We build drive units for small industrial vehicles and sell them through dealers to makers of automated guided vehicles and pallet stackers.
Those customers want one complete drive wheel with its own AC motor and brake, ready to bolt under the vehicle, for warehouse work.

1. The tyre is 250 mm across and 80 mm wide. The wheel carries 500 kg.
2. Torque at the wheel is 115 N m rated and 300 N m for starting on ramps. Speed at rated torque is at least 1.3 m/s.
3. The vehicle's 48 V three-phase inverter drives it at 1.5 kW for 60 minutes in air of 40 °C. The inverter needs the rotor's angle and the winding's temperature. Its phase cables end in M6 lugs. Its brake output gives 24 V and 1.5 A.
4. If power fails, the wheel must be held against 180 N m, also when the brake is worn to its service limit. A dead vehicle must be towable after freeing the brake with hand tools.
5. The vehicle offers a flat face above the wheel with four M8 screws from above, 86 mm apart along the axle and 102 mm across. That face may lie no more than 285 mm above the floor.
6. The unit is at most 300 mm long along the axle, leads not counted, and at most 35 kg.
7. Protection is IP54. Floors are dusty and sometimes damp.
8. Bearings last 6,000 hours at full wheel load and rated torque.
9. A worn tyre is changed on the lifted vehicle without opening gears or motor.
10. We expect to sell 1,000 a year at a middle price. Cost matters, but a failed drive stops a vehicle.
11. We are a machining and assembly shop. We cut our own gears but can't grind teeth, and tooling has to pay for itself at this volume.

## Design

**What the wheel has to push**

At a radius of 0.125 m, 115 N m is a pull of 920 N and 300 N m is 2,400 N. The wheel load is 500 × 9.81 = 4,905 N, so a ramp start needs a grip of 2,400 / 4,905 = 0.49. That calls for a rubber tyre. At 1.3 m/s the wheel turns at 99 rpm.

Stations below run along the axle from the tyre's middle, positive towards the motor.

**Where the motor can go**

A gearless motor in the wheel is tempting. With 35 kPa of peak shear at an 80 mm air-gap radius, 300 N m needs 300 / (2π × 0.08² × 35,000) = 0.21 m of length, far more than the tyre's width. So the motor is geared.

I take a frameless permanent-magnet motor, 105 across and 60 long, giving 4.8 N m at 3,000 rpm and 12.4 N m at the peak. With its winding heads it is 80 long. Stood over the wheel it reaches 250 + 80 = 330 mm, against 285 for the vehicle's face. Set wholly outside the tyre, it moves out by 31 mm and makes the unit 310 long before any extra wall. So it lies on the wheel's axis, partly inside the wheel, and its case is the axle.

**A ratio with a narrow window**

At 0.9 efficiency, rated torque needs a ratio of at least 115 / (4.8 × 0.9) = 26.6. Speed allows at most 3,000 / 99 = 30. One stage into a ring of 76 teeth would need a pinion of fewer than three teeth. Two planetary stages would do it, but with three planets each that is six planets and their bearings per unit.

Two spur stages on one countershaft are cheaper:

- First stage: 15 to 69 teeth, module 1.5.
- Second stage: 13 to an internal ring of 76, module 2.
- Both have 63 mm centres, so the drive returns to the axle.
- The ratio is 69/15 × 76/13 = 26.9.

At the peak the second mesh carries 300 / 0.076 = 3,950 N over 22 mm of face. Shafts and first gear are case-hardened 16MnCr5; the ring is induction-hardened 42CrMo4. We can't grind teeth, so flanks stay as hobbed or broached, and teeth are cut 0.08 thin to allow for the quench.

The first gear is 105.6 across and sits 63 above the axle, so it can't enter the wheel. It runs in a pocket of the housing wall, behind the tyre. A separate gear cover closes the pocket and carries the motor.

**Hub bearings round a motor**

Two thin-section bearings, 120 × 150 × 16, run on the case, centred at 12 and 58. The ring gear takes the room under the tyre's middle, so the load overhangs the first bearing. That bearing carries:

- vertically, 4,905 × 58/46 from the floor plus 551 × 69/46 from the teeth: 7.0 kN;
- horizontally, 920 × 58/46 + 1,513 × 69/46: 3.4 kN.

Together that is 7.8 kN. With a dynamic rating of 29 kN, life is (29/7.8)³ million turns at 112 rpm, about 7,600 hours. Clearance is C4, because the axle runs warmer than the hub. The stator is bonded in, since a press fit would swell the bearing seats.

The countershaft's pinion overhangs a needle bearing in the cover, 25 × 32 × 20. At 3.3 kN and 652 rpm it lasts (19/3.3)^3.33 million turns, about 8,700 hours.

**Hanging it under the vehicle**

An L-shaped ductile-iron housing rises beside the tyre and reaches over it. Its top is 133 above the axle, only 8 above the tyre, so the underside is arched with 3 to 5 mm of clearance. The tyre's middle lies between the screw rows, at −76 and +10.

The floor's load tries to open the cover joint at the bottom, so its four M8 screws sit low. Tightened to 35 N m, each clamps about 35 / (0.2 × 0.008) = 22 kN. At a friction of 0.12 the four hold 10.5 kN against sliding, over twice the wheel load. Two dowels and two M6 screws farther out share the peak torque.

**A brake on the fast shaft**

On the motor shaft the brake needs only 1/26.9 of the wheel's torque. A catalogue brake for 8 N m is about 103 across and would cover 12 mm of the countershaft's cap, so I design one of 84, whose body covers 2.5.

Four springs of 19.4 N/mm, compressed 5.7 mm, give 442 N. With two faces at a mean radius of 25.5 mm and a friction of 0.35, that is 7.9 N m. At the wear limit, a gap of 0.4, it is 7.7 N m, or 207 N m at the wheel. The coil draws 30 W at 24 V, 1.25 A.

Hollow screws guide the armature, hold it on the magnet and set the gap of 0.25. Slackening the four fixing screws by five turns moves the magnet back 3.5 mm, and the disc is free by 0.7 for towing.

Without a guard I estimate 108 to 119 °C at the magnet after the rated hour. That could burn the hand that frees the brake, and it is the short-term limit of an NBR dust band. So a guard of 1.5 mm steel sheet stands round the magnet, 8 mm off its back and still 4.5 mm off in towing. It hangs on the housing by two M4 screws. Five 8 mm holes let the key through but no finger, and slots as narrow let air through its roof and floor. A window beside the magnet lets the lead and its plug out; a finger pushed in there could still reach the magnet's edge. So could one from the tyre's side: the housing is round there, and behind each lower corner of the guard a gap about 20 mm wide stays open. Both ways in must be closed before release, the window by a plate slotted for the lead and the corners by folded flaps; neither is drawn. As the guard holds heat in, the dust band and the lead's grommet are of FKM.

**Keeping grease in and water out**

One seal keeps grease from the motor and another from the brake. A slinger and a downward groove catch what passes the brake's seal. An outward-lip seal runs in the ring gear's mouth, and one at the rear runs on the hub nut. O-rings close the gear cover's joint and screw holes and the ring gear's register. The phenolic terminal board carries three M6 studs. The angle sensor sits outside the end housing and a thermistor lies on the winding. Nothing with a lead turns, so no lead twists.

**Making a thousand a year**

Housing, cover, motor case, hub and rim are sand-cast ductile iron; patterns suit this volume and need draft and machining stock. The end housing carries no wheel load and is cast aluminium. Flat brake plates are laser-cut and ground, which needs no press tool. The brake's guard is laser-cut and folded. The tyre is natural rubber cured onto the rim, keyed by three grooves. Motor, bearings, seals, sensor and coil are bought.

**Building and servicing it**

1. Fit the countershaft and first gear to the cover, and the cover to the housing.
2. Guide the rotor into the motor in a fixture, then screw the motor on.
3. Slide on the hub with its bearings and ring gear, tighten the nut, and fill both chambers with fluid grease.
4. Fit end housing, terminals, rim and brake, then the brake's guard.

To change a tyre, take off the studs' cover (not in the model yet), the vehicle's cables and six M6 screws. Two of the screws force the rim off, and a notch lets it pass the terminals.

**Check against the brief**

1. Tyre: met, 250 × 80. Load: met by calculation on the hub bearings and the cover joint; housing strength, and the tyre under this load at full speed, to be tested.
2. Torque: not shown yet. The sum gives 116 and 300 N m, with no reserve at the peak, but on an assumed efficiency of 0.9. That has to be measured; if it is lower, the ratio must rise towards 30. Tooth life to be tested. Speed: met, 1.46 m/s. Grip on damp floors: to be tested.
3. Supply and signals: met, except that a straight lug doesn't fit the middle stud; brake 1.25 A, but its opening when hot and worn is to be tested. The middle stud needs an angled lug; we still have to ask the buyers whether they can fit one, or else change the terminal board. The rated hour: to be tested, with the brake's guard, FKM band and FKM grommet fitted. How hot magnet, coil and guard get with the guard on is not worked out and has to be measured in that hour.
4. Holding: met by calculation, 207 N m when worn; lining friction to be tested. Towing: met, a hexagon key frees the disc by 0.7 mm.
5. Mounting: met, face at 258 mm. Over the tyre the vehicle's screws may enter 13 mm at most.
6. Length: met, 279 mm over the cable gland and the brake's guard. Mass: met on an estimate of 29.3 kg; to be weighed.
7. IP54: not met at the terminal studs, which stand open; the rest is to be tested. Before release the unit needs its own sealed cover over the studs, which comes off for a tyre change. The end housing needs a seat for that cover's seal, since the terminal board fills its flat to within 2 mm. The model still lacks this cover and its seat. The seat's outline, sealed ways in for the three cables and the rim's way past the seat have to be worked out.
8. Bearing life: met, 7,600 hours at the worst bearing, without cornering loads.
9. Tyre change: met as drawn, with gears and motor closed, but open again until the seat of the studs' cover is drawn and the rim's notch passes it. The hub's rear seal is less handy, since the end housing must come off.
10. Volume: suits the chosen processes. Price: not costed; parts and machining hours have to be added up before release. The brake adds pieces that we make ourselves.
11. Shop limits: met, no ground teeth. Tooling payback: not costed; patterns and moulds have to be set against 1,000 units a year.

design.py (build123d, millimetres) builds the pieces and their assembly, and ends with product, the parts list, where each made piece names the folder of its shop programs. Its other words: bodies: what moves as one, the first standing still; joins: how the copies of a body hold; joints: a tree, each at 0 in the pose drawn; stops: copies that meet at the end of a range; couples: gears, screws, belts and cables; springs: their two ends; cables: drawn only; order: each copy with the way it comes from, and how far; show: about six seconds of the product at work; stands: false if it is held, hung or bolted down; mounted: what a wall, door or bench holds; part_of: the larger machine; in_place: wound, tied or threaded where it sits; carries: the load of its use; yearly: how many are made in a year; spec: the ratings, loads, sizes and flows of such a product; drives: what moves each axis; tolerances: datums, sizes and fits that matter, by piece. Part 1 of 3:

FILE: design.py
"""AGV drive wheel 250 x 80: a permanent-magnet AC motor through the wheel, two spur stages and a spring brake.

Pieces are built with z along the axle, from the brake to the terminals, and y up. A station is a z, with 0 in the tyre's middle.
Angles round the axle start at +x, so 90 is the top. A half section lists (diameter, station) or (diameter, station, chamfer).
"""

import math
from functools import cache

from build123d import *


# Tyre, 70 Shore A, and rim
TYRE_D = 250
TYRE_W = 80
TREAD_W = 79
SHOULDER_R = 1
CROSSES = 10
GROOVE_TURN = 16  # degrees from a crossing to the shoulder
GROOVE_W = 6
GROOVE_DEPTHS = (4, 3.5)  # of the two hands
GROOVE_FLANK, GROOVE_ROOT_R = 20, 1.8
RIM_D = 188  # at its lip
RIM_BAND_D, RIM_LIP = 194, 6
RIM_GROOVES, RIM_GROOVE = (-20, 0, 20), (190, 6)  # stations; root and width: they key the bonded rubber
RIM_BORE = 180
RIM_MOUTH_D, RIM_GUIDE_D, RIM_RELIEF_D = 183, 181, 182  # two short lands of unlike size, which engage together
RIM_TAPER, RIM_LAND, GUIDE_PLAY = 8, 10, 0.2
RIM_WEB = 6
RIM_EYE = 160
RIM_NOTCH_W, RIM_NOTCH_D, RIM_NOTCH_R = 64, 178, 8  # lets the rim pass the terminals at a change of tyre

# Gears
CENTRES = 63
PRESSURE_ANGLE = 20
BACKLASH = 0.08
FIRST_MODULE, MOTOR_TEETH, GEAR_TEETH, FIRST_SHIFT = 1.5, 15, 69, 0.3
SECOND_MODULE, PINION_TEETH, RING_TEETH, SECOND_SHIFT = 2, 13, 76, 0.4
TIP_CUT = 0.2  # off the second pinion's tips, which leaves a land of 1 with a tough core
SPLINE_MODULE, SPLINE_TEETH = 1, 28
RATIO = GEAR_TEETH / MOTOR_TEETH * RING_TEETH / PINION_TEETH

# Fasteners: (thread, length). The black cap screws are class 12.9, tightened to 9 (M5), 14 (M6) and 35 N m (M8); the plated ones are 8.8.
CAP_HEADS = {4: (7, 3), 5: (8.5, 4), 6: (10, 5), 8: (13, 6)}  # head and key, ISO 4762
CLEARANCE = {4: 4.5, 5: 5.5, 6: 6.6, 8: 9}
COUNTERBORE = {4: 8, 5: 9, 8: 14}
COVER_SCREW, EAR_SCREW, CASE_SCREW, RING_SCREW, RIM_SCREW = (8, 25), (6, 20), (6, 20), (5, 45), (6, 16)
BRAKE_SCREW, END_SCREW, GUARD_SCREW = (4, 40), (4, 45), (4, 10)
BOARD_SCREW, ENCODER_SCREW, FLANGE_SCREW = (4, 12), (4, 12), (4, 12)
COUNTERSINK = {4: 9.1, 6: 13.5}  # for ISO 10642
DOWEL_D, DOWEL_L, DOWEL_DEPTH, DOWEL_PRESS = 5, 16, 9, 0.01  # ISO 2338
PLUG_D, RING_PLUG_D, PLUG_PITCH, PLUG_L = 10, 8, 1, 8  # DIN 906 M10x1 and M8x1
BREATHER_AF, BREATHER_H, BREATHER_BORE = 11, 11, 3

# Bearings and seals: (bore, outside, width)
BEARING_6203 = (17, 40, 12)
BEARING_6204 = (20, 47, 14)
BEARING_6205 = (25, 52, 15)
BEARING_6824 = (120, 150, 16)
NEEDLES = (25, 32, 20)  # HK2520: 19 kN dynamic, 32.5 kN static, against 3.3 kN at the rated torque and 8.5 at the peak
NEEDLE_D, NEEDLE_COUNT, NEEDLE_CUP_WALL = 2.5, 26, 1
BRAKE_SEAL = (18, 30, 7)
SLINGER = (17.6, 28, 2)  # as moulded; it is stretched onto the seal's track
MOTOR_SEAL = (28, 40, 7)
WHEEL_SEAL = (156, 166, 5)  # a size that the seal's maker moulds to order
HUB_SEAL = (130, 150, 10)
BALLS, HUB_BALLS, HUB_BALL_D = 8, 30, 8
SEAL_PRESS = 0.3  # of a seal's rubber-coated steel case in its seat
MOUTH, SEAL_LEAD_IN = 0.5, 0.8  # chamfers at bores, and at the wheel seal's seat
CAP_T = 4
CORD, SCREW_CORD, SMALL_CORD = 1.8, 2, 1.5  # O-rings: of the cover, of its screws, and of the hub

# Circlips, DIN 471 and 472: (groove diameter, thickness, groove width, ring width)
CLIP_15 = (14.3, 1, 1.1, 2.2)
CLIP_20 = (19, 1.2, 1.3, 2.6)
CLIP_25 = (23.9, 1.2, 1.3, 3)
CLIP_47 = (49.5, 1.75, 1.85, 4.4)
LUGS_15, LUGS_20, LUGS_25 = (3.6, 1.7, 3.3), (4, 2, 3.6), (4.4, 2, 4.2)  # height, plier hole, gap
LUGS_47 = (6.4, 2.5, 7.3)

# Keys, DIN 6885 A: (width, length, depth in the shaft, depth in the hub)
GEAR_KEY = (6, 12, 3.5, 2.8)
BRAKE_KEY = (5, 10, 3, 2.3)

# Housing
DRAFT = 1
STOCK = 2  # on the machined faces of castings
PLATE_TOP = 133
PLATE_START, PLATE_END, PLATE_FOOT, PLATE_CHAMFER = -84, 27, 113, 0.8
MOUNT_THREAD, MOUNT_ACROSS, MOUNT_STATIONS, MOUNT_DEPTH = 8, 102, (-76, 10), 18  # over the tyre the vehicle's screws go in 13 at most
ARCH_R, ARCH_END_R = 128, 130
NOTCH_START, NOTCH_NOSE, NOTCH_W = -29, (-21, 14.5), 66
LUG_IN, LUG_OUT, LUG_FOOT, LEDGE_T = 42, 61, 105, 12
WALL_R, NAVE_R, WAIST_R, WALL_EDGE_R, ROOT_R = 66, 46, 12, 5.5, 3
WALL_OUT, PARTING, WALL_IN = -74, -68, -42.5
BOSS_FACE, BOSS_R, BOSS_TOP_R, BOSS_DRAFT = -85, 45.5, 32, 2
RIB_Y, RIB_R, RIB_PROUD = 59, 6, 2
TOOLING_HOLE, TOOLING_D, TOOLING_DEPTH = (28, 38), 5, 6
JOINT = -50  # the face that takes the gear cover
POCKET_R, POCKET_NAVE_R, POCKET_FLOOR = 55.5, 17.5, -67.5
SEAT_BOSS_R, SEAT_FACE, SEAT_FLOOR, SEAT_EYE = 29, -59.5, -78, 41
CAP_FLOOR = -80
SHAFT_HOLE = 20
WEEP_D, WEEP_DEPTH, WEEP_W = 36, 5, 5  # the room outside the brake's seal, and the groove that drains it downward
FILL_Y, PLUG_STATION = 78, -59

# Gear cover
DISC_D, DISC_FACE, COVER_NAVE_R, NAVE_FACE = 164.5, -38, 45.5, -41
DISC_BACK, COVER_FACE, LOBE_FACE = -28, -23, -42
PAD_R, PAD_NAVE_R, PAD_BLEND, PAD_PLAY = 61.5, 42, 10, 0.5
EAR, EAR_R = (53, 100), 9
CORD_R, CORD_NAVE_R, CORD_BLEND, CORD_GROOVE = 58.3, 26.3, 6, (2.5, 1.4)
COVER_CIRCLE, COVER_ANGLES, COVER_DOWEL_ANGLES, COVER_GRIP = 69, (-5, -62, -118, -175), (-33.5, -146.5), 12
PILOT_D, PILOT_L = 46, 4
NEEDLE_SUNK, PINION_HOLE = 0.3, 26
GREASE_WAY_D, GREASE_WAY_ANGLES = 6.6, (45, 135)  # air and grease pass between the two gear chambers
SCREW_SEAL_SEAT = (19, 1.5)  # for the O-ring that keeps grease from a screw's hole

# Motor case
CASE_FLANGE_D, CASE_FLANGE_T = 147, 12
CASE_CIRCLE, CASE_SCREWS = 136, 8
COLLAR_D, COLLAR_FACE = 125, 4
CASE_END = 83
NUT_THREAD, NUT_PITCH, NUT_RELIEF = 119.8, 1.5, (117.6, 3)  # M120 x 1.5, at its crests as cut; the relief's root and width
NUT_L, NUT_PILOT_L, NUT_PLAY, NUT_SLOTS, NUT_SLOT = 16, 6, 0.05, 4, (10, 2.5)  # the slots take a castle socket: 250 N m clamp with 12 kN
SPACER_BORE, SPACER_D = 120.2, 127
CASE_ROOM, CASE_FLOOR = 101, 6
RELIEF_D, RELIEF_FLOOR = 35, 2.5
STATOR_PLAY, AXLE_PLAY = 0.05, 0.025  # of the stator, which is bonded and so leaves the axle true; of the hub bearings' seat (g6)

# Stator and rotor
STATOR_D, STATOR_BORE, STATOR_START, STACK, SLOTS = 105, 62, 19, 60, 12
WINDING_OUT, WINDING_IN, WINDING_L = 97, 66, 10
AIR_GAP, ROTOR_BORE, POLES, MAGNET, MAGNET_CIRCLE, END_DISC_T = 0.5, 24, 8, (3.5, 19), 52, 1.5
GLAND_ANGLE, THERMISTOR_ANGLE = 10, -25
PHASE_LEAD_D, PHASE_LANES, PHASE_ANGLES = 3.9, (82, 74, 66), (230, 255, 280)  # the circles on which the leads lie, and where they leave the winding

# Encoder, on the outside of the end housing
ENCODER_FLANGE, ENCODER_BODY, ENCODER_SPIGOT = (58, 4), (36, 18), (22, 3)  # diameter, length
ENCODER_CIRCLE, ENCODER_SINK, ENCODER_SEAT_D, ENCODER_LEAD_ANGLE = 50, 1.5, 60, 110
ENCODER_OUTLET, ENCODER_NOZZLE = 12, 4  # the lead's place and sleeve
ENCODER_MAGNET, ENCODER_GAP, STUB_D = (15, 12, 3.5), 1.5, 10  # diameter, length, and what stands beyond the shaft; it reads across 0.5 to 2.5

# Shafts
BRAKE_SHAFT_D, SHAFT_START, SHAFT_END = 15, -101, 127
MOTOR_PINION = (-66, -50)
TRACK_LEAD_IN = (16.4, 2)  # the cone that leads the brake's seal onto its track
NECK_D, NECK_END = 19, -33
SHAFT_COLLAR_D, SHAFT_COLLAR_L = 31, 4
REAR_NECK_D, REAR_BEARING = 23.5, 104
WAVE_WASHER = (33, 39.6, 0.5, 2.2)  # bore, outside, sheet, working height
COUNTER_START = -81.5
COUNTER_NECK_D, COUNTER_NECK = 22, -29  # where the hob runs out
PINION = (-22, 1.5)
GEAR = (-65, -51)
GEAR_HUB_D, GEAR_RIM_D, GEAR_WEB, DISH_R = 32, 82, -57.5, 3
SHIM = (20, 28, 0.5)  # DIN 988, chosen from 0.2 to 0.8 so that the circlip just enters
PRESS, ROTOR_PRESS = 0.03, 0.05  # interference of the gear and of the hub's outer rings (N7), and of the rotor
BEARING_PRESS, NEEDLE_PRESS = 0.01, 0.025  # of the inner rings that turn (k5), and of the needle bearing's cup (N6)
PILOT_PLAY, PLAY = 0.04, 0.08  # of the motor's pilot, and of the large ones
BOND = 0.1  # play of a bonded seat
RELIEF_W, RELIEF_DEPTH = 1.5, 0.3  # at ground shoulders
CENTRE_HOLE = 4

# Wheel
RING_TEETH_SPAN, RING_FACE, RING_PILOT_D, RING_ROOT_R = (-22, 0), 14, 160, 0.6
RING_PLUG_STATION = 4.2  # under the rim: turned down it drains the ring gear's chamber, turned up it fills it
HUB_START, HUB_SEAT, HUB_END, HUB_SHOULDER, HUB_SHOULDER_D = 4, 48, 60, 30, 144
HUB_NOSE_D, HUB_NOSE = 158, 77
HUB_GROOVE_D, HUB_GROOVE = 157.6, (9.5, 11.65)  # for the O-ring in the ring gear's register
RING_CIRCLE, RING_SCREWS, RING_GRIP, RING_DOWEL_ANGLE = 168, 12, 37, 30
RIM_CIRCLE, RIM_SCREWS, FORCING_ANGLE = 170, 6, 30  # two of the screws force a worn tyre off

# Brake
BRAKE_D, BRAKE_END = 84, -125
BEAD_D, BEAD = 87, (-106.5, -103.5)
BRAKE_CIRCLE, BRAKE_SCREWS, BRAKE_ANGLE, BRAKE_SINK = 72, 4, 56, 8
LEAD_ANGLE, LEAD_STATION, LEAD_HOLE, LEAD_D = 113, -115, 9, 4.5
BAND_D, BAND_RIB_D, BAND_RIBS = 87, 89.5, (-98, -90.5)
BAND_STRETCH = 1
FLANGE_T, ARMATURE_T, CARRIER_T, LINING_T, BRAKE_GAP = 3.8, 4.8, 2.8, 1.5, 0.25
PLATE_BORE, ARMATURE_D, BUSH_SLOT, FLANGE_SCREW_ANGLE = 32, 81, 7.4, 11
# The bushes are hollow screws, M7 x 0.75. Their heads keep armature and springs on the magnet, and they are turned in when wear has made the gap 0.4.
# For towing, the four screws in the magnet's back are slackened by five turns: the armature comes to rest on these heads, and the disc is free by 0.7.
BUSH_D, BUSH_PITCH, BUSH_BORE, BUSH_AF, BUSH_HEAD, BUSH_L, BUSH_THREAD_L = 7, 0.75, 4.3, 9, 3, 18, 9
LEAD_SLOT = (6, 66)  # width and circle of the way down which the coil's lead goes in
DISC_OUT, LINING_IN = 60, 42
COIL_IN, COIL_OUT, COIL_DEPTH = 43, 61, 20
POLE_RECESS = (PLATE_BORE, 4)  # takes the shaft's end, and the hub's as the magnet follows the linings' wear
SPRING_D, SPRING_WIRE, SPRING_COILS, SPRING_L, SPRING_FREE = 8, 1.4, 7, 17, 22.7
SPRING_BORE, SPRING_ANGLE = 8.5, 1
BRAKE_HUB = (-98, -86)
# The guard keeps hands off the hot magnet. Its holes and slots let key and air through but no finger; the lead and its plug come out by the window.
# A finger can still get in by the window, and from the tyre's side behind the two lower corners.
GUARD_T, GUARD_BEND, GUARD_SLIT, GUARD_END = 1.5, 2, 1, -134.5
GUARD_ROOM, GUARD_ROOF = (100, 105), 55  # width and height inside; the roof's underside
GUARD_FOOT, GUARD_HOLE = (9, 13), (30, 48)
GUARD_OPENING, GUARD_SLOTS = 8, (36, 14, 6)  # width; the slots' length, pitch and number
GUARD_WINDOW_AT, GUARD_WINDOW = (-36, 43), (22, 18)

# End housing and terminals
END_D, END_FACE, END_EDGE_R = 116, 125, 2
END_FLOOR, END_PILOT_L, END_BOSS_D, END_BOSS_FACE = 119, 3, 60, 100
END_CIRCLE, END_ANGLES, END_RIB_R, END_SINK = 112, (55, 125, 245, 295), 5.5, 4.5  # the heads stand in the open on the ribs' ends
END_SPOT_D = 12
TERRACE_Y, TERRACE_W, TERRACE_END = 59, 62, 119
STUD_THREAD, STUD_L, STUD_PITCH, STUD_STATION, OUTLET_STATION, BOARD_SCREW_STATION = 6, 20, 18, 93, 108, 102
BOARD_SIZE, BOARD_T, PLINTH = (34, 59), 4, (15, 54, 5)
BARRIER, HEAD_SEAT, STUD_HEAD = (10, 2, 5), 6, 4  # the ribs between the phases, and the studs' potted heads
OUTLET_D, OUTLET_DEPTH, OUTLET_GROMMET = 12, 20, (13.5, 2, 7)  # the grommet's head, its height, and its depth in the wall
NUT_AF, NUT_T, THIN_NUT_T, WASHER = 10, 5.2, 3, (6.1, 11.8, 1.6)  # the vehicle's lug, 2 thick, goes between the motor's and the washer
LUG_EYE, LUG_T, LUG_BARREL = (6.4, 11), 1, (5.6, 6.5)
BOOT_D, BOOT_H, BOOT_FOOT, BOOT_TAIL = 14, 11, 7, (9, 8.7)
VENT_THREAD, VENT_SEAT, VENT_ANGLE, VENT_STATION = 6, 10, 135, 104
GLAND_THREAD, GLAND_PITCH, GLAND_L, GLAND_AF, GLAND_H = 12, 1.5, 6, 14, 19
GLAND_CIRCLE, GLAND_PAD, SENSOR_LEAD_D = 82, (20, 0.5), 3.5

# Stations and sizes that follow
AXLE_HEIGHT = TYRE_D / 2
RING_START = -TYRE_W / 2
COUNTER_BEARING_END = SEAT_FLOOR + BEARING_6204[2]
FRONT_BEARING = CASE_FLOOR - BEARING_6205[2]
CASE_START = COVER_FACE - PILOT_L
CASE_FLANGE_BACK = COVER_FACE + CASE_FLANGE_T
HUB_BEARINGS = (COLLAR_FACE, COLLAR_FACE + BEARING_6824[2] + HUB_SHOULDER)
NUT_START = HUB_BEARINGS[1] + BEARING_6824[2]
THREAD_START = NUT_START + NUT_PILOT_L + NUT_RELIEF[1]
RIM_END = HUB_END + RIM_WEB
STACK_END = STATOR_START + STACK
WINDING_END = STACK_END + WINDING_L
REAR_BEARING_END = REAR_BEARING + BEARING_6203[2]
REAR_SEAT_FLOOR = REAR_BEARING_END + WAVE_WASHER[3]
ENCODER_FACE = END_FACE - ENCODER_SINK
FLANGE_FACE = BOSS_FACE - FLANGE_T
ARMATURE_FACE = FLANGE_FACE - 2 * LINING_T - CARRIER_T
POLE_FACE = ARMATURE_FACE - ARMATURE_T - BRAKE_GAP
SPRING_FLOOR = ARMATURE_FACE - ARMATURE_T - SPRING_L
GEAR_HUB_START = COUNTER_BEARING_END
GEAR_KEY_STATION = (GEAR_HUB_START + GEAR[1]) / 2
BRAKE_KEY_STATION = sum(BRAKE_HUB) / 2
WEEP_FLOOR = BOSS_FACE + WEEP_DEPTH
BRAKE_SEAL_FLOOR = WEEP_FLOOR + MOUTH + BRAKE_SEAL[2]
NEEDLE_SEAT_D = NEEDLES[1] - NEEDLE_PRESS
AXLE_D = BEARING_6824[0] - AXLE_PLAY
STATOR_SEAT_D = STATOR_D + STATOR_PLAY
END_PILOT_D = STATOR_SEAT_D - PLAY
GLAND_FACE = END_FACE + GLAND_PAD[1]
CAST_EYE = SEAT_EYE - 2 * STOCK
CAST_TOP = PLATE_TOP + 2 * STOCK
CAST_MOUTH = CASE_END - END_PILOT_L - STOCK
SLOPE = math.tan(math.radians(DRAFT))


def polar(diameter, angle):
    return diameter / 2 * math.cos(math.radians(angle)), diameter / 2 * math.sin(math.radians(angle))


def circle_of(diameter, count, start=0):
    return [polar(diameter, start + 360 * k / count) for k in range(count)]


def tip_diameter(module, teeth, shift):
    return module * (teeth + 2 + 2 * shift)


# Hole patterns
COUNTER = (0, CENTRES)
EARS = [(side * EAR[0], EAR[1]) for side in (-1, 1)]
COVER_HOLES = [polar(COVER_CIRCLE, a) for a in COVER_ANGLES]
COVER_DOWELS = [polar(COVER_CIRCLE, a) for a in COVER_DOWEL_ANGLES]
CASE_HOLES = circle_of(CASE_CIRCLE, CASE_SCREWS, 180 / CASE_SCREWS)
CASE_DOWEL = polar(CASE_CIRCLE, -90)
GREASE_WAYS = [polar(CASE_CIRCLE, a) for a in GREASE_WAY_ANGLES]
ENCODER_HOLES = circle_of(ENCODER_CIRCLE, 2, ENCODER_LEAD_ANGLE + 90)
END_HOLES = [polar(END_CIRCLE, a) for a in END_ANGLES]
RING_HOLES = circle_of(RING_CIRCLE, RING_SCREWS, 180 / RING_SCREWS)
RIM_HOLES = circle_of(RIM_CIRCLE, RIM_SCREWS)
FORCING_HOLES = circle_of(RIM_CIRCLE, 2, FORCING_ANGLE)
RING_DOWEL = polar(RING_CIRCLE, RING_DOWEL_ANGLE)
BRAKE_HOLES = circle_of(BRAKE_CIRCLE, BRAKE_SCREWS, BRAKE_ANGLE)
SPRING_HOLES = circle_of(BRAKE_CIRCLE, BRAKE_SCREWS, SPRING_ANGLE)
FLANGE_HOLES = circle_of(BRAKE_CIRCLE, 2, FLANGE_SCREW_ANGLE)
GUARD_HOLES = [(side * GUARD_HOLE[0], GUARD_HOLE[1]) for side in (-1, 1)]
GLAND = polar(GLAND_CIRCLE, GLAND_ANGLE)
MOUNT_ROW = (-MOUNT_ACROSS / 2, MOUNT_ACROSS / 2)
STUD_ROW = (-STUD_PITCH, 0, STUD_PITCH)
BETWEEN_STUDS = (-STUD_PITCH / 2, STUD_PITCH / 2)
BOARD_HOLES = [(BOARD_SCREW_STATION, x) for x in BETWEEN_STUDS]

# Depths of full thread
COVER_TAP, EAR_TAP, CASE_TAP, END_TAP, RING_TAP, RIM_TAP, BRAKE_TAP = 15, 14, 9.5, 10, 10, 12, 11
PLUG_TAP, RING_PLUG_TAP, TERRACE_TAP, VENT_TAP, ENCODER_TAP, BUSH_TAP = 16, 13, 16, 13, 10, 10
DRAIN_DEPTH, LEAD_DEPTH = NAVE_R - POCKET_NAVE_R + 3, (BRAKE_D - COIL_OUT) / 2 + 1


def relief(diameter, shoulder, way):
    """The corners of a relief groove between a shaft's seat and its shoulder, in the order of the stations; way is +1 if the seat lies at higher stations."""
    root, start = diameter - 2 * RELIEF_DEPTH, shoulder + way * RELIEF_W
    return [(diameter, start), (root, start), (root, shoulder)][::-way]


def centre_hole(end, way):
    """The corners of a 60 degree centre hole, in the order of the half section's outline; way is +1 at the shaft's higher end."""
    return [(CENTRE_HOLE, end), (0, end - way * CENTRE_HOLE / 2 / math.tan(math.radians(30)))][::way]


def clip_groove(diameter, clip, start):
    return [(diameter, start), (clip[0], start), (clip[0], start + clip[2]), (diameter, start + clip[2])]


# Half sections of the turned pieces
MOTOR_PINION_D = tip_diameter(FIRST_MODULE, MOTOR_TEETH, FIRST_SHIFT)
FRONT_SEAT_D, ROTOR_SEAT_D, REAR_SEAT_D = BEARING_6205[0] + BEARING_PRESS, ROTOR_BORE + ROTOR_PRESS, BEARING_6203[0] + BEARING_PRESS
STUB_SEAT_D = STUB_D - BOND
SHAFT_COLLAR = FRONT_BEARING - SHAFT_COLLAR_L
BRAKE_CLIP = BRAKE_HUB[0] - CLIP_15[2]
MOTOR_SHAFT_FRONT = [
    (BRAKE_SHAFT_D, SHAFT_START, 0.5), *clip_groove(BRAKE_SHAFT_D, CLIP_15, BRAKE_CLIP), *relief(BRAKE_SHAFT_D, BRAKE_HUB[1], -1),
    (TRACK_LEAD_IN[0], BRAKE_HUB[1]), (BRAKE_SEAL[0], BRAKE_HUB[1] + TRACK_LEAD_IN[1]), *relief(BRAKE_SEAL[0], MOTOR_PINION[0], -1),
    (MOTOR_PINION_D, MOTOR_PINION[0], 1), (MOTOR_PINION_D, MOTOR_PINION[1], 1),
    (NECK_D, MOTOR_PINION[1]), (NECK_D, NECK_END), (MOTOR_SEAL[0], NECK_END, 1.5), *relief(MOTOR_SEAL[0], SHAFT_COLLAR, -1), (SHAFT_COLLAR_D, SHAFT_COLLAR, 0.3)]
MOTOR_SHAFT_REAR = [
    (SHAFT_COLLAR_D, FRONT_BEARING, 0.3), *relief(FRONT_SEAT_D, FRONT_BEARING, 1), *clip_groove(FRONT_SEAT_D, CLIP_25, CASE_FLOOR), (FRONT_SEAT_D, STATOR_START),
    *relief(ROTOR_SEAT_D, STATOR_START, 1), (ROTOR_SEAT_D, STACK_END), (REAR_NECK_D, STACK_END + 1), (REAR_NECK_D, REAR_BEARING, 0.3),
    *relief(REAR_SEAT_D, REAR_BEARING, 1), (REAR_SEAT_D, REAR_BEARING_END, 0.8), (STUB_SEAT_D, REAR_BEARING_END), (STUB_SEAT_D, SHAFT_END, 0.5)]
PINION_D = tip_diameter(SECOND_MODULE, PINION_TEETH, SECOND_SHIFT) - 2 * TIP_CUT
COUNTER_SEAT_D = BEARING_6204[0] + BEARING_PRESS
COUNTER_CLIP = SEAT_FLOOR - SHIM[2] - CLIP_20[2]
COUNTERSHAFT = [
    (COUNTER_SEAT_D, COUNTER_START, 0.4), *clip_groove(COUNTER_SEAT_D, CLIP_20, COUNTER_CLIP), *relief(COUNTER_SEAT_D, GEAR[1], -1),
    (NEEDLES[0], GEAR[1], 0.5), (NEEDLES[0], COUNTER_NECK), (COUNTER_NECK_D, COUNTER_NECK), (COUNTER_NECK_D, PINION[0]),
    (PINION_D, PINION[0], 1), (PINION_D, PINION[1], 1)]
GEAR_BORE = COUNTER_SEAT_D - PRESS
GEAR_D = tip_diameter(FIRST_MODULE, GEAR_TEETH, -FIRST_SHIFT)
FIRST_GEAR = [
    (GEAR_BORE, GEAR_HUB_START, 0.5), (GEAR_RIM_D, GEAR_HUB_START), (GEAR_RIM_D, GEAR[0], 0.5),
    (GEAR_D, GEAR[0], 0.5), (GEAR_D, GEAR[1], 0.5), (GEAR_BORE, GEAR[1], 0.5)]
RING_TIP_D = SECOND_MODULE * (RING_TEETH - 2 + 2 * SECOND_SHIFT)
RING_ROOT_D = SECOND_MODULE * (RING_TEETH + 2.5 + 2 * SECOND_SHIFT)
RING_LAND_D, RING_D = RIM_GUIDE_D - GUIDE_PLAY, RIM_BORE - GUIDE_PLAY
GUIDE = (RING_START + RIM_TAPER, RING_START + RIM_TAPER + RIM_LAND)
RING_OUTSIDE = [(RING_LAND_D, RING_START, 0.5), (RING_LAND_D, GUIDE[1] + 2), (RING_D, GUIDE[1] + 2 + RIM_TAPER), (RING_D, RING_FACE, 0.5)]
RING_MOUTH = [(WHEEL_SEAL[1], RING_START, 1.5), (WHEEL_SEAL[1], RING_TEETH_SPAN[0]), (RING_TIP_D, RING_TEETH_SPAN[0], 0.5)]
RING_SEAT = [(RING_TIP_D, RING_TEETH_SPAN[1], 0.5), (RING_PILOT_D, RING_TEETH_SPAN[1]), (RING_PILOT_D, RING_FACE, 0.8)]
HUB_D, HUB_RELIEF_D, HUB_BORE = RIM_BORE - PLAY, RIM_BORE - 1, BEARING_6824[1] - PRESS
HUB_PILOT_D = RING_PILOT_D - PLAY
HUB_OUTSIDE = [
    (HUB_PILOT_D, HUB_START, 1), (HUB_PILOT_D, HUB_GROOVE[0]), (HUB_GROOVE_D, HUB_GROOVE[0]), (HUB_GROOVE_D, HUB_GROOVE[1]), (HUB_PILOT_D, HUB_GROOVE[1]),
    (HUB_PILOT_D, RING_FACE), (HUB_RELIEF_D, RING_FACE, 0.5), (HUB_RELIEF_D, HUB_SEAT - 1), (HUB_D, HUB_SEAT)]
HUB_REAR = [(HUB_D, HUB_END, 1), (HUB_NOSE_D, HUB_END), (HUB_NOSE_D, HUB_NOSE, 1)]
HUB_FRONT_BORE = [(HUB_BORE, HUB_START, 0.8), (HUB_BORE, HUB_BEARINGS[1] - HUB_SHOULDER), (HUB_SHOULDER_D, HUB_BEARINGS[1] - HUB_SHOULDER, 0.3)]
HUB_REAR_BORE = [(HUB_SHOULDER_D, HUB_BEARINGS[1], 0.3), (HUB_BORE, HUB_BEARINGS[1]), (HUB_BORE, HUB_NOSE, 0.8)]
RIM_KEYS = [(d, z + side * RIM_GROOVE[1] / 2) for z in RIM_GROOVES for d, side in ((RIM_BAND_D, -1), (RIM_GROOVE[0], -1), (RIM_GROOVE[0], 1), (RIM_BAND_D, 1))]
RIM_OUTSIDE = [(RIM_D, RING_START), (RIM_D, RING_START + RIM_LIP), (RIM_BAND_D, RING_START + RIM_LIP, 0.5), *RIM_KEYS, (RIM_BAND_D, RIM_END, 2)]
RIM_MOUTH = [(RIM_MOUTH_D, RING_START), (RIM_GUIDE_D, GUIDE[0])]
RIM_RELIEF = [(RIM_GUIDE_D, GUIDE[1]), (RIM_RELIEF_D, GUIDE[1] + 2), (RIM_RELIEF_D, HUB_END - RIM_LAND - RIM_TAPER), (RIM_GUIDE_D, HUB_END - RIM_LAND - RIM_TAPER / 2)]
RIM_SEAT = [(RIM_BORE, HUB_END - RIM_LAND), (RIM_BORE, HUB_END), (RIM_EYE, HUB_END, 0.5), (RIM_EYE, RIM_END, 0.5)]
SPACER_SECTION = [(SPACER_BORE, 0, 0.8), (SPACER_D, 0, 0.3), (SPACER_D, HUB_SHOULDER, 0.3), (SPACER_BORE, HUB_SHOULDER, 0.8)]
NUT_BORE, NUT_END = AXLE_D + NUT_PLAY, NUT_START + NUT_L
NUT_OUTSIDE = [(HUB_SEAL[0] - 2, NUT_START), (HUB_SEAL[0], NUT_START + 2), (HUB_SEAL[0], NUT_END, 0.5)]
NUT_INSIDE = [(NUT_BORE, NUT_START, 0.5), (NUT_BORE, THREAD_START), (NUT_THREAD, THREAD_START), (NUT_THREAD, NUT_END)]
CASE_FRONT = [(PILOT_D - PILOT_PLAY, CASE_START, 0.5), (PILOT_D - PILOT_PLAY, COVER_FACE), (CASE_FLANGE_D, COVER_FACE, 0.5)]
CASE_REAR = [
    (CASE_FLANGE_D, CASE_FLANGE_BACK, 0.5), (COLLAR_D, CASE_FLANGE_BACK), (COLLAR_D, COLLAR_FACE, 0.3), (AXLE_D, COLLAR_FACE),
    (AXLE_D, NUT_START + NUT_PILOT_L, 0.5), (NUT_RELIEF[0], NUT_START + NUT_PILOT_L), (NUT_RELIEF[0], THREAD_START), (NUT_THREAD, THREAD_START, 0.8), (NUT_THREAD, CASE_END, 1)]
CASE_SEAL_SEAT = [(MOTOR_SEAL[1], CASE_START, 0.6), (MOTOR_SEAL[1], CASE_START + MOTOR_SEAL[2] + 0.5), (SHAFT_COLLAR_D + 5, CASE_START + MOTOR_SEAL[2] + 0.5)]
CASE_INSIDE = [
    (SHAFT_COLLAR_D + 5, FRONT_BEARING - 1), (BEARING_6205[1] - 6, FRONT_BEARING - 1), (BEARING_6205[1] - 6, FRONT_BEARING), (BEARING_6205[1], FRONT_BEARING),
    (BEARING_6205[1], CASE_FLOOR, 0.8), (CASE_ROOM, CASE_FLOOR), (CASE_ROOM, STATOR_START), (STATOR_SEAT_D, STATOR_START), (STATOR_SEAT_D, CASE_END, 0.6)]
END_PILOT = [(END_PILOT_D, CASE_END), (END_PILOT_D, CASE_END - END_PILOT_L, 0.4)]
END_MOUTH = [(CASE_ROOM, CASE_END - END_PILOT_L, 0.3), (CASE_ROOM, WINDING_END + 3), (CASE_ROOM - 7, WINDING_END + 6.5)]
END_ROOM = [
    (0, CAST_MOUTH), (CASE_ROOM - 2 * STOCK, CAST_MOUTH), (CASE_ROOM - 2 * STOCK - 1.5, END_FLOOR), (END_BOSS_D + 1, END_FLOOR), (END_BOSS_D, END_BOSS_FACE - STOCK),
    (BEARING_6203[1] - 2 * STOCK, END_BOSS_FACE - STOCK), (BEARING_6203[1] - 2 * STOCK - 1, REAR_BEARING_END), (0, REAR_BEARING_END)]
END_SEAT = [(BEARING_6203[1], END_BOSS_FACE, 0.8), (BEARING_6203[1], REAR_SEAT_FLOOR), (ENCODER_SPIGOT[0], REAR_SEAT_FLOOR), (ENCODER_SPIGOT[0], END_FACE + 1)]
MAGNET_OUTSIDE = [
    (BRAKE_D, BRAKE_END, 0.5), (BRAKE_D, BEAD[0]), (BEAD_D, BEAD[0], 0.5), (BEAD_D, BEAD[1], 0.5), (BRAKE_D, BEAD[1]), (BRAKE_D, POLE_FACE, 0.5)]
SPLINE_D = tip_diameter(SPLINE_MODULE, SPLINE_TEETH, 0)
BRAKE_HUB_SECTION = [(BRAKE_SHAFT_D, BRAKE_HUB[0], 0.4), (SPLINE_D, BRAKE_HUB[0], 0.8), (SPLINE_D, BRAKE_HUB[1], 0.8), (BRAKE_SHAFT_D, BRAKE_HUB[1], 0.2)]
BUSH_SHANK = [(BUSH_D, -BUSH_L, 0.5), (BUSH_D, -BUSH_HEAD)]


def outline(section):
    """A half section as (radius, station), with its chamfers cut."""
    corners, points = [Vector(p[0] / 2, p[1]) for p in section], []
    for k, (corner, p) in enumerate(zip(corners, section)):
        if len(p) > 2:
            points += [corner + (corners[(k + step) % len(corners)] - corner).normalized() * p[2] for step in (-1, 1)]
        else:
            points.append(corner)
    return [(p.X, p.Y) for p in points]


def half_section(section):
    with BuildSketch(Plane.XZ) as sketch:
        with BuildLine():
            Polyline(*outline(section), close=True)
        make_face()
    return sketch.sketch


def revolved(section):
    with BuildPart() as body:
        revolve(half_section(section), Axis.Z)
    return body.part


def ring_section(bore, outside, start, end, edge=None):
    corners = [(bore, start), (outside, start), (outside, end), (bore, end)]
    return half_section([(*p, edge) if edge and p[0] else p for p in corners])


def station(z, way=1):
    """The plane at a station, facing along the axle (+1) or against it (-1); holes go in behind it."""
    return Plane.XY.offset(z) if way > 0 else Plane((0, 0, z), x_dir=(1, 0, 0), z_dir=(0, 0, -1))


def on_face(z, points, way=1):
    return [station(z, way) * Pos(x, way * y) for x, y in points]


def radial(angle, diameter, z):
    """The plane that touches a cylinder round the axle, facing outward."""
    return Plane((*polar(diameter, angle), z), x_dir=(0, 0, 1), z_dir=(*polar(2, angle), 0))


def level(y):
    """The plane at a height over the axle, facing up: its x is the station, its y runs across."""
    return Plane((0, y, 0), x_dir=(0, 0, 1), z_dir=(0, 1, 0))


FILL_PORT = Location(Plane((WALL_R, FILL_Y, PLUG_STATION), z_dir=(1, 0, 0)))
DRAIN_PORT = Location(Plane((0, -NAVE_R, PLUG_STATION), z_dir=(0, -1, 0)))
RING_PORT = Location(radial(-90, RING_D, RING_PLUG_STATION))
VENT_PORT = Location(radial(VENT_ANGLE, END_D, VENT_STATION))
LEAD_PORT = Location(radial(LEAD_ANGLE, BRAKE_D, LEAD_STATION))


def flank(module, teeth, shift, root_d, tip_d, thinning):
    """Points of an involute flank from root to tip, as (diameter, degrees from the tooth's middle)."""
    alpha = math.radians(PRESSURE_ANGLE)
    base_d = module * teeth * math.cos(alpha)
    half = (math.pi / 2 + 2 * shift * math.tan(alpha) - thinning / module) / teeth + math.tan(alpha) - alpha
    first, last = (math.sqrt(max(d / base_d, 1) ** 2 - 1) for d in (root_d, tip_d))
    rolls = [first + (last - first) * k / 4 for k in range(5)]
    return [(base_d * math.hypot(1, t), math.degrees(half - t + math.atan(t))) for t in rolls]


def toothed(module, teeth, shift, thinning=BACKLASH, root_d=None, tip_d=None):
    """The outline of a spur gear, with a tooth on +x."""
    root_d, tip_d = root_d or module * (teeth - 2.5 + 2 * shift), tip_d or tip_diameter(module, teeth, shift)
    points, pitch = flank(module, teeth, shift, root_d, tip_d, thinning), 360 / teeth
    (foot_d, foot), top = points[0], points[-1][1]
    tooth = [Edge.make_spline([Vector(polar(d, side * a)) for d, a in points]) for side in (-1, 1)]
    tooth.append(Edge.make_three_point_arc(*[polar(tip_d, a) for a in (-top, 0, top)]))
    tooth.append(Edge.make_three_point_arc(*[polar(root_d, a) for a in (foot, pitch / 2, pitch - foot)]))
    if foot_d > root_d + 0.01:
        tooth += [Edge.make_line(polar(root_d, a), polar(foot_d, a)) for a in (-foot, foot)]
    return Face(Wire([edge.rotate(Axis.Z, k * pitch) for k in range(teeth) for edge in tooth]))


def tooth_gaps(module, teeth, shift):
    """What the hob takes out of a blank."""
    tip_d = tip_diameter(module, teeth, shift)
    with BuildSketch() as sketch:
        Circle(tip_d / 2 + 1)
        add(toothed(module, teeth, shift, tip_d=tip_d + 0.2), mode=Mode.SUBTRACT)
    return sketch.sketch


def blended(circles, blend_r):
    """The outline round a chain of overlapping circles (centre, radius), listed anticlockwise, with a radius at each meeting."""
    chain, touches = [(Vector(centre), r) for centre, r in circles], []
    for (a, ra), (b, rb) in zip(chain, chain[1:] + chain[:1]):
        span, way = (b - a).length, (b - a).normalized()
        along = ((ra + blend_r) ** 2 - (rb + blend_r) ** 2 + span**2) / (2 * span)
        middle = a + way * along + Vector(way.Y, -way.X) * math.sqrt((ra + blend_r) ** 2 - along**2)
        touches.append((a + (middle - a).normalized() * ra, b + (middle - b).normalized() * rb))
    with BuildSketch() as sketch:
        with BuildLine():
            for k, (centre, _) in enumerate(chain):
                start, (end, onward) = touches[k - 1][1], touches[k]
                arc = TangentArc(start, end, tangent=Vector(0, 0, 1).cross(start - centre))
                TangentArc(end, onward, tangent=arc % 1)
        make_face()
    return sketch.sketch


def figure_eight(top_r, nave_r, waist_r):
    return blended([((0, 0), nave_r), (COUNTER, top_r)], waist_r)


def pad_outline(grow=0, nave_r=PAD_NAVE_R):
    """The cover's pad: round the axle, round the large gear, and two ears for the upper screws."""
    top = (COUNTER, PAD_R + grow)
    return blended([((0, 0), nave_r + grow), top, (EARS[1], EAR_R + grow), top, (EARS[0], EAR_R + grow), top], PAD_BLEND - grow)


def cord_outline(grow=0):
    return figure_eight(CORD_R + grow, CORD_NAVE_R + grow, CORD_BLEND - grow)


def pear(nave_r, top_r):
    """The outline of the boss for brake and cap."""
    lean = math.degrees(math.asin((nave_r - top_r) / CENTRES))
    (x0, y0), (x1, y1) = polar(2 * nave_r, lean), polar(2 * top_r, lean)
    with BuildSketch() as sketch:
        with BuildLine():
            ThreePointArc((-x0, y0), (0, -nave_r), (x0, y0))
            Line((x0, y0), (x1, CENTRES + y1))
            ThreePointArc((x1, CENTRES + y1), (0, CENTRES + top_r), (-x1, CENTRES + y1))
            Line((-x1, CENTRES + y1), (-x0, y0))
        make_face()
    return sketch.sketch


def wall_outline():
    with BuildSketch() as sketch:
        add(figure_eight(WALL_R, NAVE_R, WAIST_R))
        with Locations(COUNTER):
            Rectangle(2 * WALL_R, CAST_TOP - CENTRES, align=(Align.CENTER, Align.MIN))
    return sketch.sketch


def at_station(sketch, z):
    return Pos(0, 0, z) * sketch


def notch_outline():
    (nose, width), mouth = NOTCH_NOSE, PLATE_END + 1
    with BuildSketch(level(CAST_TOP + 1)) as sketch:
        with BuildLine():
            tip = ThreePointArc((nose, -width), (NOTCH_START, 0), (nose, width))
            TangentArc((nose, width), (mouth, NOTCH_W / 2), tangent=tip % 1)
            TangentArc((nose, -width), (mouth, -NOTCH_W / 2), tangent=-(tip % 0))
            Line((mouth, NOTCH_W / 2), (mouth, -NOTCH_W / 2))
        make_face()
    return sketch.sketch


@cache
def housing_casting():
    """The housing as it leaves the sand, which parts at the wall's outer edge."""
    with BuildPart() as casting:
        extrude(at_station(wall_outline(), PARTING), WALL_OUT - PARTING, taper=DRAFT)
        fillet(casting.edges().group_by(Axis.Z)[0].filter_by(lambda e: e.center().Y < PLATE_TOP), WALL_EDGE_R)
        extrude(at_station(pear(BOSS_R, BOSS_TOP_R), PARTING), BOSS_FACE - STOCK - PARTING, taper=BOSS_DRAFT)
        fillet(casting.edges(Select.NEW).filter_by(lambda e: e.center().Z < PARTING - 0.01), ROOT_R)
        extrude(at_station(wall_outline(), PARTING), PLATE_END - PARTING, taper=DRAFT)

        # Room for the wheel under the arch of the plate, whose sides end in a flat
        with BuildSketch(Plane.XZ) as room:
            Polygon((0, WALL_IN), (ARCH_R, WALL_IN), (ARCH_END_R, PLATE_END + 1), (0, PLATE_END + 1), align=None)
            fillet(room.vertices().group_by(Axis.Y)[0].sort_by(Axis.X)[-1], ROOT_R)
        revolve(axis=Axis.Z, mode=Mode.SUBTRACT)
        with BuildSketch(Plane.ZY) as side:
            Polygon((WALL_IN + 1, LUG_FOOT - 4), (PLATE_END + 1, LUG_FOOT - 4), (PLATE_END + 1, PLATE_FOOT + 1.2), (WALL_IN + 12, PLATE_FOOT), align=None)
            fillet(side.vertices().sort_by(Axis.Y)[-2], 10)
        extrude(amount=WALL_R, both=True, mode=Mode.SUBTRACT)
        extrude(notch_outline(), LUG_FOOT - CAST_TOP, dir=(0, 1, 0), mode=Mode.SUBTRACT)

        # Lugs and ledge for the outer pair of mounting holes
        with BuildSketch(station(PARTING)) as lugs:
            with Locations(*[(side * (LUG_IN + LUG_OUT) / 2, (LUG_FOOT + CAST_TOP) / 2) for side in (-1, 1)]):
                Rectangle(LUG_OUT - LUG_IN, CAST_TOP - LUG_FOOT)
            fillet(lugs.vertices().group_by(Axis.Y)[0], ROOT_R)
        extrude(amount=PLATE_START - PARTING, taper=DRAFT)
        fillet(casting.edges(Select.NEW).filter_by(lambda e: e.center().Y < CAST_TOP - 2 and e.center().Z < PARTING - 1), 2)
        with BuildSketch(Plane.ZY):
            Polygon((PARTING, CAST_TOP - 1), (PLATE_START, CAST_TOP - 1.5), (PLATE_START, PLATE_TOP - LEDGE_T), (PARTING, PLATE_TOP - LEDGE_T - 20), align=None)
        extrude(amount=MOUNT_ACROSS / 2, both=True)
        fillet(casting.faces().filter_by(lambda f: abs(f.center().Z - PLATE_START) < 1e-6).edges().filter_by(lambda e: e.center().Y < PLATE_TOP), 1.5)

        # A low rib on each side
        for side in (-1, 1):
            with Locations((side * (WALL_R + RIB_PROUD - RIB_R), RIB_Y, PARTING)):
                Cone(RIB_R, RIB_R - 1.5, WALL_IN - 2 - PARTING, align=(Align.CENTER, Align.CENTER, Align.MIN))
                Sphere(RIB_R - 0.1)

        # Recess for the cover, gear pocket and bearing boss
        with BuildPart(mode=Mode.SUBTRACT) as recess:
            extrude(at_station(pad_outline(PAD_PLAY - STOCK + 0.4), WALL_IN), JOINT + STOCK - WALL_IN, taper=2)
            fillet(recess.edges().group_by(Axis.Z)[0], 2)
        with BuildPart(mode=Mode.SUBTRACT) as pocket:
            extrude(at_station(figure_eight(POCKET_R, POCKET_NAVE_R, 5), JOINT + STOCK), POCKET_FLOOR - JOINT - STOCK, taper=2)
            with Locations((*COUNTER, POCKET_FLOOR)):
                Cone(SEAT_BOSS_R + 1, SEAT_BOSS_R, SEAT_FACE + STOCK - POCKET_FLOOR, align=(Align.CENTER, Align.CENTER, Align.MIN), mode=Mode.SUBTRACT)
            fillet(pocket.edges().group_by(Axis.Z)[0], 2)
        with Locations(COUNTER):
            add(revolved([(0, BOSS_FACE - STOCK), (CAST_EYE + 1.5, BOSS_FACE - STOCK), (CAST_EYE, PARTING),
                          (CAST_EYE + 1, SEAT_FACE + STOCK), (0, SEAT_FACE + STOCK)]), mode=Mode.SUBTRACT)
    return casting.part


def make_housing():
    with BuildPart() as housing:
        add(housing_casting())
        split(bisect_by=level(PLATE_TOP), keep=Keep.BOTTOM)
        chamfer(housing.edges().group_by(Axis.Y)[-1], PLATE_CHAMFER)
        split(bisect_by=station(BOSS_FACE), keep=Keep.TOP)
        extrude(at_station(pad_outline(PAD_PLAY), JOINT), WALL_IN - JOINT, mode=Mode.SUBTRACT)

        # Countershaft seat with its circlip groove, and the cap's seat
        seat_d = BEARING_6204[1]
        with Locations(COUNTER):
            add(revolved([
                (0, BOSS_FACE), (seat_d + 2 * MOUTH, BOSS_FACE), (seat_d, BOSS_FACE + MOUTH), (seat_d, CAP_FLOOR), (SEAT_EYE, CAP_FLOOR), (SEAT_EYE, SEAT_FLOOR),
                (seat_d, SEAT_FLOOR), *clip_groove(seat_d, CLIP_47, COUNTER_BEARING_END), (seat_d, SEAT_FACE - MOUTH), (seat_d + 2 * MOUTH, SEAT_FACE),
                (2 * SEAT_BOSS_R + 4, SEAT_FACE), (2 * SEAT_BOSS_R + 4, JOINT), (0, JOINT)]), mode=Mode.SUBTRACT)

        # The motor shaft's way to the brake, with the seal's seat; what passes the seal is thrown off and runs out below
        with Locations(station(BOSS_FACE, -1)):
            CounterBoreHole(SHAFT_HOLE / 2, BRAKE_SEAL[1] / 2, BRAKE_SEAL_FLOOR - BOSS_FACE, JOINT - BOSS_FACE)
            Hole(WEEP_D / 2, WEEP_DEPTH)
        with Locations(station(WEEP_FLOOR, -1)):
            CounterSinkHole(BRAKE_SEAL[1] / 2, BRAKE_SEAL[1] / 2 + MOUTH, 1, 90)
        with BuildSketch(station(BOSS_FACE)):
            Rectangle(WEEP_W, NAVE_R + 1, align=(Align.CENTER, Align.MAX))
        extrude(amount=WEEP_DEPTH, mode=Mode.SUBTRACT)

        with Locations(*on_face(JOINT, COVER_HOLES)):
            Hole(COVER_SCREW[0] / 2, COVER_TAP)
        with Locations(*on_face(JOINT, EARS)):
            Hole(EAR_SCREW[0] / 2, EAR_TAP)
        with Locations(*on_face(JOINT, COVER_DOWELS)):
            Hole(DOWEL_D / 2, DOWEL_DEPTH)
        with Locations(*on_face(BOSS_FACE, BRAKE_HOLES + FLANGE_HOLES + GUARD_HOLES, -1)):
            Hole(BRAKE_SCREW[0] / 2, BRAKE_TAP)
        with Locations(*on_face(BOSS_FACE, [TOOLING_HOLE], -1)):
            Hole(TOOLING_D / 2, TOOLING_DEPTH)
        with Locations(*[level(PLATE_TOP) * Pos(z, x) for z in MOUNT_STATIONS for x in MOUNT_ROW]):
            CounterSinkHole(MOUNT_THREAD / 2, MOUNT_THREAD / 2 + MOUTH, MOUNT_DEPTH, 90)
        with Locations(FILL_PORT, DRAIN_PORT):
            Hole(PLUG_D / 2, PLUG_TAP)
        with Locations(DRAIN_PORT):
            Hole((PLUG_D - PLUG_PITCH) / 2, DRAIN_DEPTH)
    return housing.part

def make_gear_cover():
    with BuildPart() as cover:
        extrude(at_station(pad_outline(), JOINT), LOBE_FACE - JOINT)
        with BuildSketch(station(LOBE_FACE)):
            add(pad_outline())
            Circle(DISC_D / 2, mode=Mode.INTERSECT)
        extrude(amount=DISC_FACE - LOBE_FACE)
        with BuildSketch(station(NAVE_FACE)):
            add(pad_outline(nave_r=COVER_NAVE_R))
            Circle(DISC_D / 2, mode=Mode.INTERSECT)
        extrude(amount=DISC_FACE - NAVE_FACE)
        revolve(half_section([(0, DISC_FACE), (DISC_D, DISC_FACE), (DISC_D, DISC_BACK), (WHEEL_SEAL[0], DISC_BACK), (WHEEL_SEAL[0], COVER_FACE, SEAL_LEAD_IN), (0, COVER_FACE)]), Axis.Z)
        with BuildSketch(station(JOINT)):
            add(cord_outline(CORD_GROOVE[0] / 2))
            add(cord_outline(-CORD_GROOVE[0] / 2), mode=Mode.SUBTRACT)
        extrude(amount=CORD_GROOVE[1], mode=Mode.SUBTRACT)
        with Locations(station(COVER_FACE)):
            CounterSinkHole(PILOT_D / 2, PILOT_D / 2 + MOUTH, COVER_FACE - JOINT, 90)
        with Locations(*on_face(JOINT, [COUNTER], -1)):
            CounterBoreHole(PINION_HOLE / 2, NEEDLE_SEAT_D / 2, NEEDLES[2] + NEEDLE_SUNK, COVER_FACE - JOINT)
            CounterSinkHole(NEEDLE_SEAT_D / 2, NEEDLE_SEAT_D / 2 + MOUTH, 1, 90)
        with Locations(*on_face(COVER_FACE, COVER_HOLES)):
            CounterBoreHole(CLEARANCE[COVER_SCREW[0]] / 2, COUNTERBORE[COVER_SCREW[0]] / 2, COVER_FACE - JOINT - COVER_GRIP, COVER_FACE - JOINT)
            Hole(SCREW_SEAL_SEAT[0] / 2, SCREW_SEAL_SEAT[1])
        with Locations(*on_face(LOBE_FACE, EARS)):
            CounterSinkHole(CLEARANCE[EAR_SCREW[0]] / 2, COUNTERSINK[EAR_SCREW[0]] / 2, LOBE_FACE - JOINT, 90)
        with Locations(*on_face(COVER_FACE, GREASE_WAYS)):
            Hole(GREASE_WAY_D / 2, COVER_FACE - JOINT)
        with Locations(*on_face(COVER_FACE, CASE_HOLES)):
            Hole(CASE_SCREW[0] / 2, CASE_TAP)
        with Locations(*on_face(JOINT, COVER_DOWELS, -1), *on_face(COVER_FACE, [CASE_DOWEL])):
            Hole(DOWEL_D / 2, DOWEL_DEPTH)
    return cover.part


def pinion_room():
    with BuildSketch(station(COVER_FACE)) as room:
        with Locations((0, CENTRES + RELIEF_D / 2)):
            SlotCenterToCenter(RELIEF_D, RELIEF_D, rotation=90)
    return room.sketch


def make_motor_case():
    with BuildPart() as case:
        revolve(half_section(CASE_FRONT + CASE_REAR + CASE_INSIDE[::-1] + CASE_SEAL_SEAT[::-1]), Axis.Z)
        extrude(pinion_room(), RELIEF_FLOOR - COVER_FACE, mode=Mode.SUBTRACT)
        with Locations(*on_face(CASE_FLANGE_BACK, CASE_HOLES)):
            Hole(CLEARANCE[CASE_SCREW[0]] / 2, CASE_FLANGE_T)
        with Locations(*on_face(CASE_FLANGE_BACK, GREASE_WAYS)):
            Hole(GREASE_WAY_D / 2, CASE_FLANGE_T)
        with Locations(*on_face(COVER_FACE, [CASE_DOWEL], -1)):
            Hole(DOWEL_D / 2, DOWEL_DEPTH)
        with Locations(*on_face(CASE_END, END_HOLES)):
            Hole(END_SCREW[0] / 2, END_TAP)
    return case.part


def end_room():  # the core of the end housing
    with BuildPart() as room:
        add(revolved(END_ROOM))
        fillet(room.edges().filter_by(GeomType.CIRCLE).filter_by(lambda e: e.center().Z > REAR_BEARING_END - 0.5), 2)
    return room.part


@cache
def end_casting():
    """The end housing as it leaves the sand, which parts at its mouth."""
    height = END_FACE - CAST_MOUTH
    with BuildPart() as casting:
        with BuildSketch(station(CAST_MOUTH)):
            Circle(END_D / 2 + SLOPE * height)
        extrude(amount=height, taper=DRAFT)
        fillet(casting.edges().group_by(Axis.Z)[-1], END_EDGE_R)
        with Locations(*on_face(CAST_MOUTH, END_HOLES)):
            Cone(END_RIB_R + SLOPE * height, END_RIB_R, height, align=(Align.CENTER, Align.CENTER, Align.MIN))
        with BuildSketch(station(CAST_MOUTH)):  # the terrace for the terminals
            with Locations((0, TERRACE_Y + STOCK + 0.5)):
                RectangleRounded(TERRACE_W, 30, 2, align=(Align.CENTER, Align.MAX))
        extrude(amount=TERRACE_END - CAST_MOUTH, taper=DRAFT)
        fillet(casting.edges().filter_by(GeomType.CIRCLE).filter_by(lambda e: abs(e.center().Z - TERRACE_END) < 0.01 and e.radius > END_D / 2), 2)
        with BuildSketch(station(END_FACE)):  # the gland's pad
            with Locations(GLAND):
                Circle(GLAND_PAD[0] / 2)
        extrude(amount=GLAND_PAD[1] + STOCK, taper=3)
        add(end_room(), mode=Mode.SUBTRACT)
    return casting.part


def make_end_housing():
    with BuildPart() as housing:
        add(end_casting())
        revolve(half_section([(0, CAST_MOUTH), (2 * END_D, CAST_MOUTH), (2 * END_D, CASE_END), *END_PILOT, *END_MOUTH, (END_BOSS_D + 6, END_MOUTH[-1][1]),
                              (END_BOSS_D + 6, END_BOSS_FACE), *END_SEAT, (0, END_FACE + 1)]), Axis.Z, mode=Mode.SUBTRACT)
        split(bisect_by=level(TERRACE_Y), keep=Keep.BOTTOM)
        with Locations(*on_face(END_FACE, END_HOLES)):
            CounterBoreHole(CLEARANCE[END_SCREW[0]] / 2, END_SPOT_D / 2, END_SINK, END_FACE - CASE_END)
        split(bisect_by=station(GLAND_FACE), keep=Keep.BOTTOM)
        with Locations(*on_face(GLAND_FACE, [GLAND])):
            Hole(GLAND_THREAD / 2, GLAND_FACE - END_FLOOR + 1)
        with Locations(station(END_FACE)):  # the encoder's seat
            Hole(ENCODER_SEAT_D / 2, ENCODER_SINK)
        with Locations(*on_face(ENCODER_FACE, ENCODER_HOLES)):
            Hole(ENCODER_SCREW[0] / 2, ENCODER_TAP)
        with Locations(level(TERRACE_Y)):
            with Locations(*[(OUTLET_STATION, x) for x in STUD_ROW]):
                CounterSinkHole(OUTLET_D / 2, OUTLET_D / 2 + MOUTH, OUTLET_DEPTH, 90)
            with Locations(*BOARD_HOLES):
                Hole(BOARD_SCREW[0] / 2, TERRACE_TAP)
        with Locations(VENT_PORT * Pos(0, 0, 1)):
            CounterBoreHole(VENT_THREAD / 2, VENT_SEAT / 2, 1, VENT_TAP + 1)
    return housing.part


def keyway(key, shaft_d, z):
    """The seat of a key on the +x side of a shaft."""
    with BuildPart() as seat:
        with BuildSketch(radial(0, shaft_d - 2 * key[2], z)):
            SlotOverall(key[1], key[0])
        extrude(amount=key[0])
    return seat.part


def hub_keyway(key, bore):
    with BuildSketch() as sketch:
        Rectangle(bore / 2 + key[3], key[0], align=(Align.MIN, Align.CENTER))
    return sketch.sketch


def make_motor_shaft():
    with BuildPart() as shaft:
        revolve(half_section(centre_hole(SHAFT_START, -1) + MOTOR_SHAFT_FRONT + MOTOR_SHAFT_REAR + centre_hole(SHAFT_END, 1)), Axis.Z)
        extrude(at_station(tooth_gaps(FIRST_MODULE, MOTOR_TEETH, FIRST_SHIFT), MOTOR_PINION[0]), MOTOR_PINION[1] - MOTOR_PINION[0], mode=Mode.SUBTRACT)
        add(keyway(BRAKE_KEY, BRAKE_SHAFT_D, BRAKE_KEY_STATION), mode=Mode.SUBTRACT)
    return shaft.part


def make_countershaft():
    with BuildPart() as shaft:
        revolve(half_section(centre_hole(COUNTER_START, -1) + COUNTERSHAFT + centre_hole(PINION[1], 1)), Axis.Z)
        extrude(at_station(tooth_gaps(SECOND_MODULE, PINION_TEETH, SECOND_SHIFT), PINION[0]), PINION[1] - PINION[0], mode=Mode.SUBTRACT)
        add(keyway(GEAR_KEY, BEARING_6204[0], GEAR_KEY_STATION), mode=Mode.SUBTRACT)
    return shaft.part
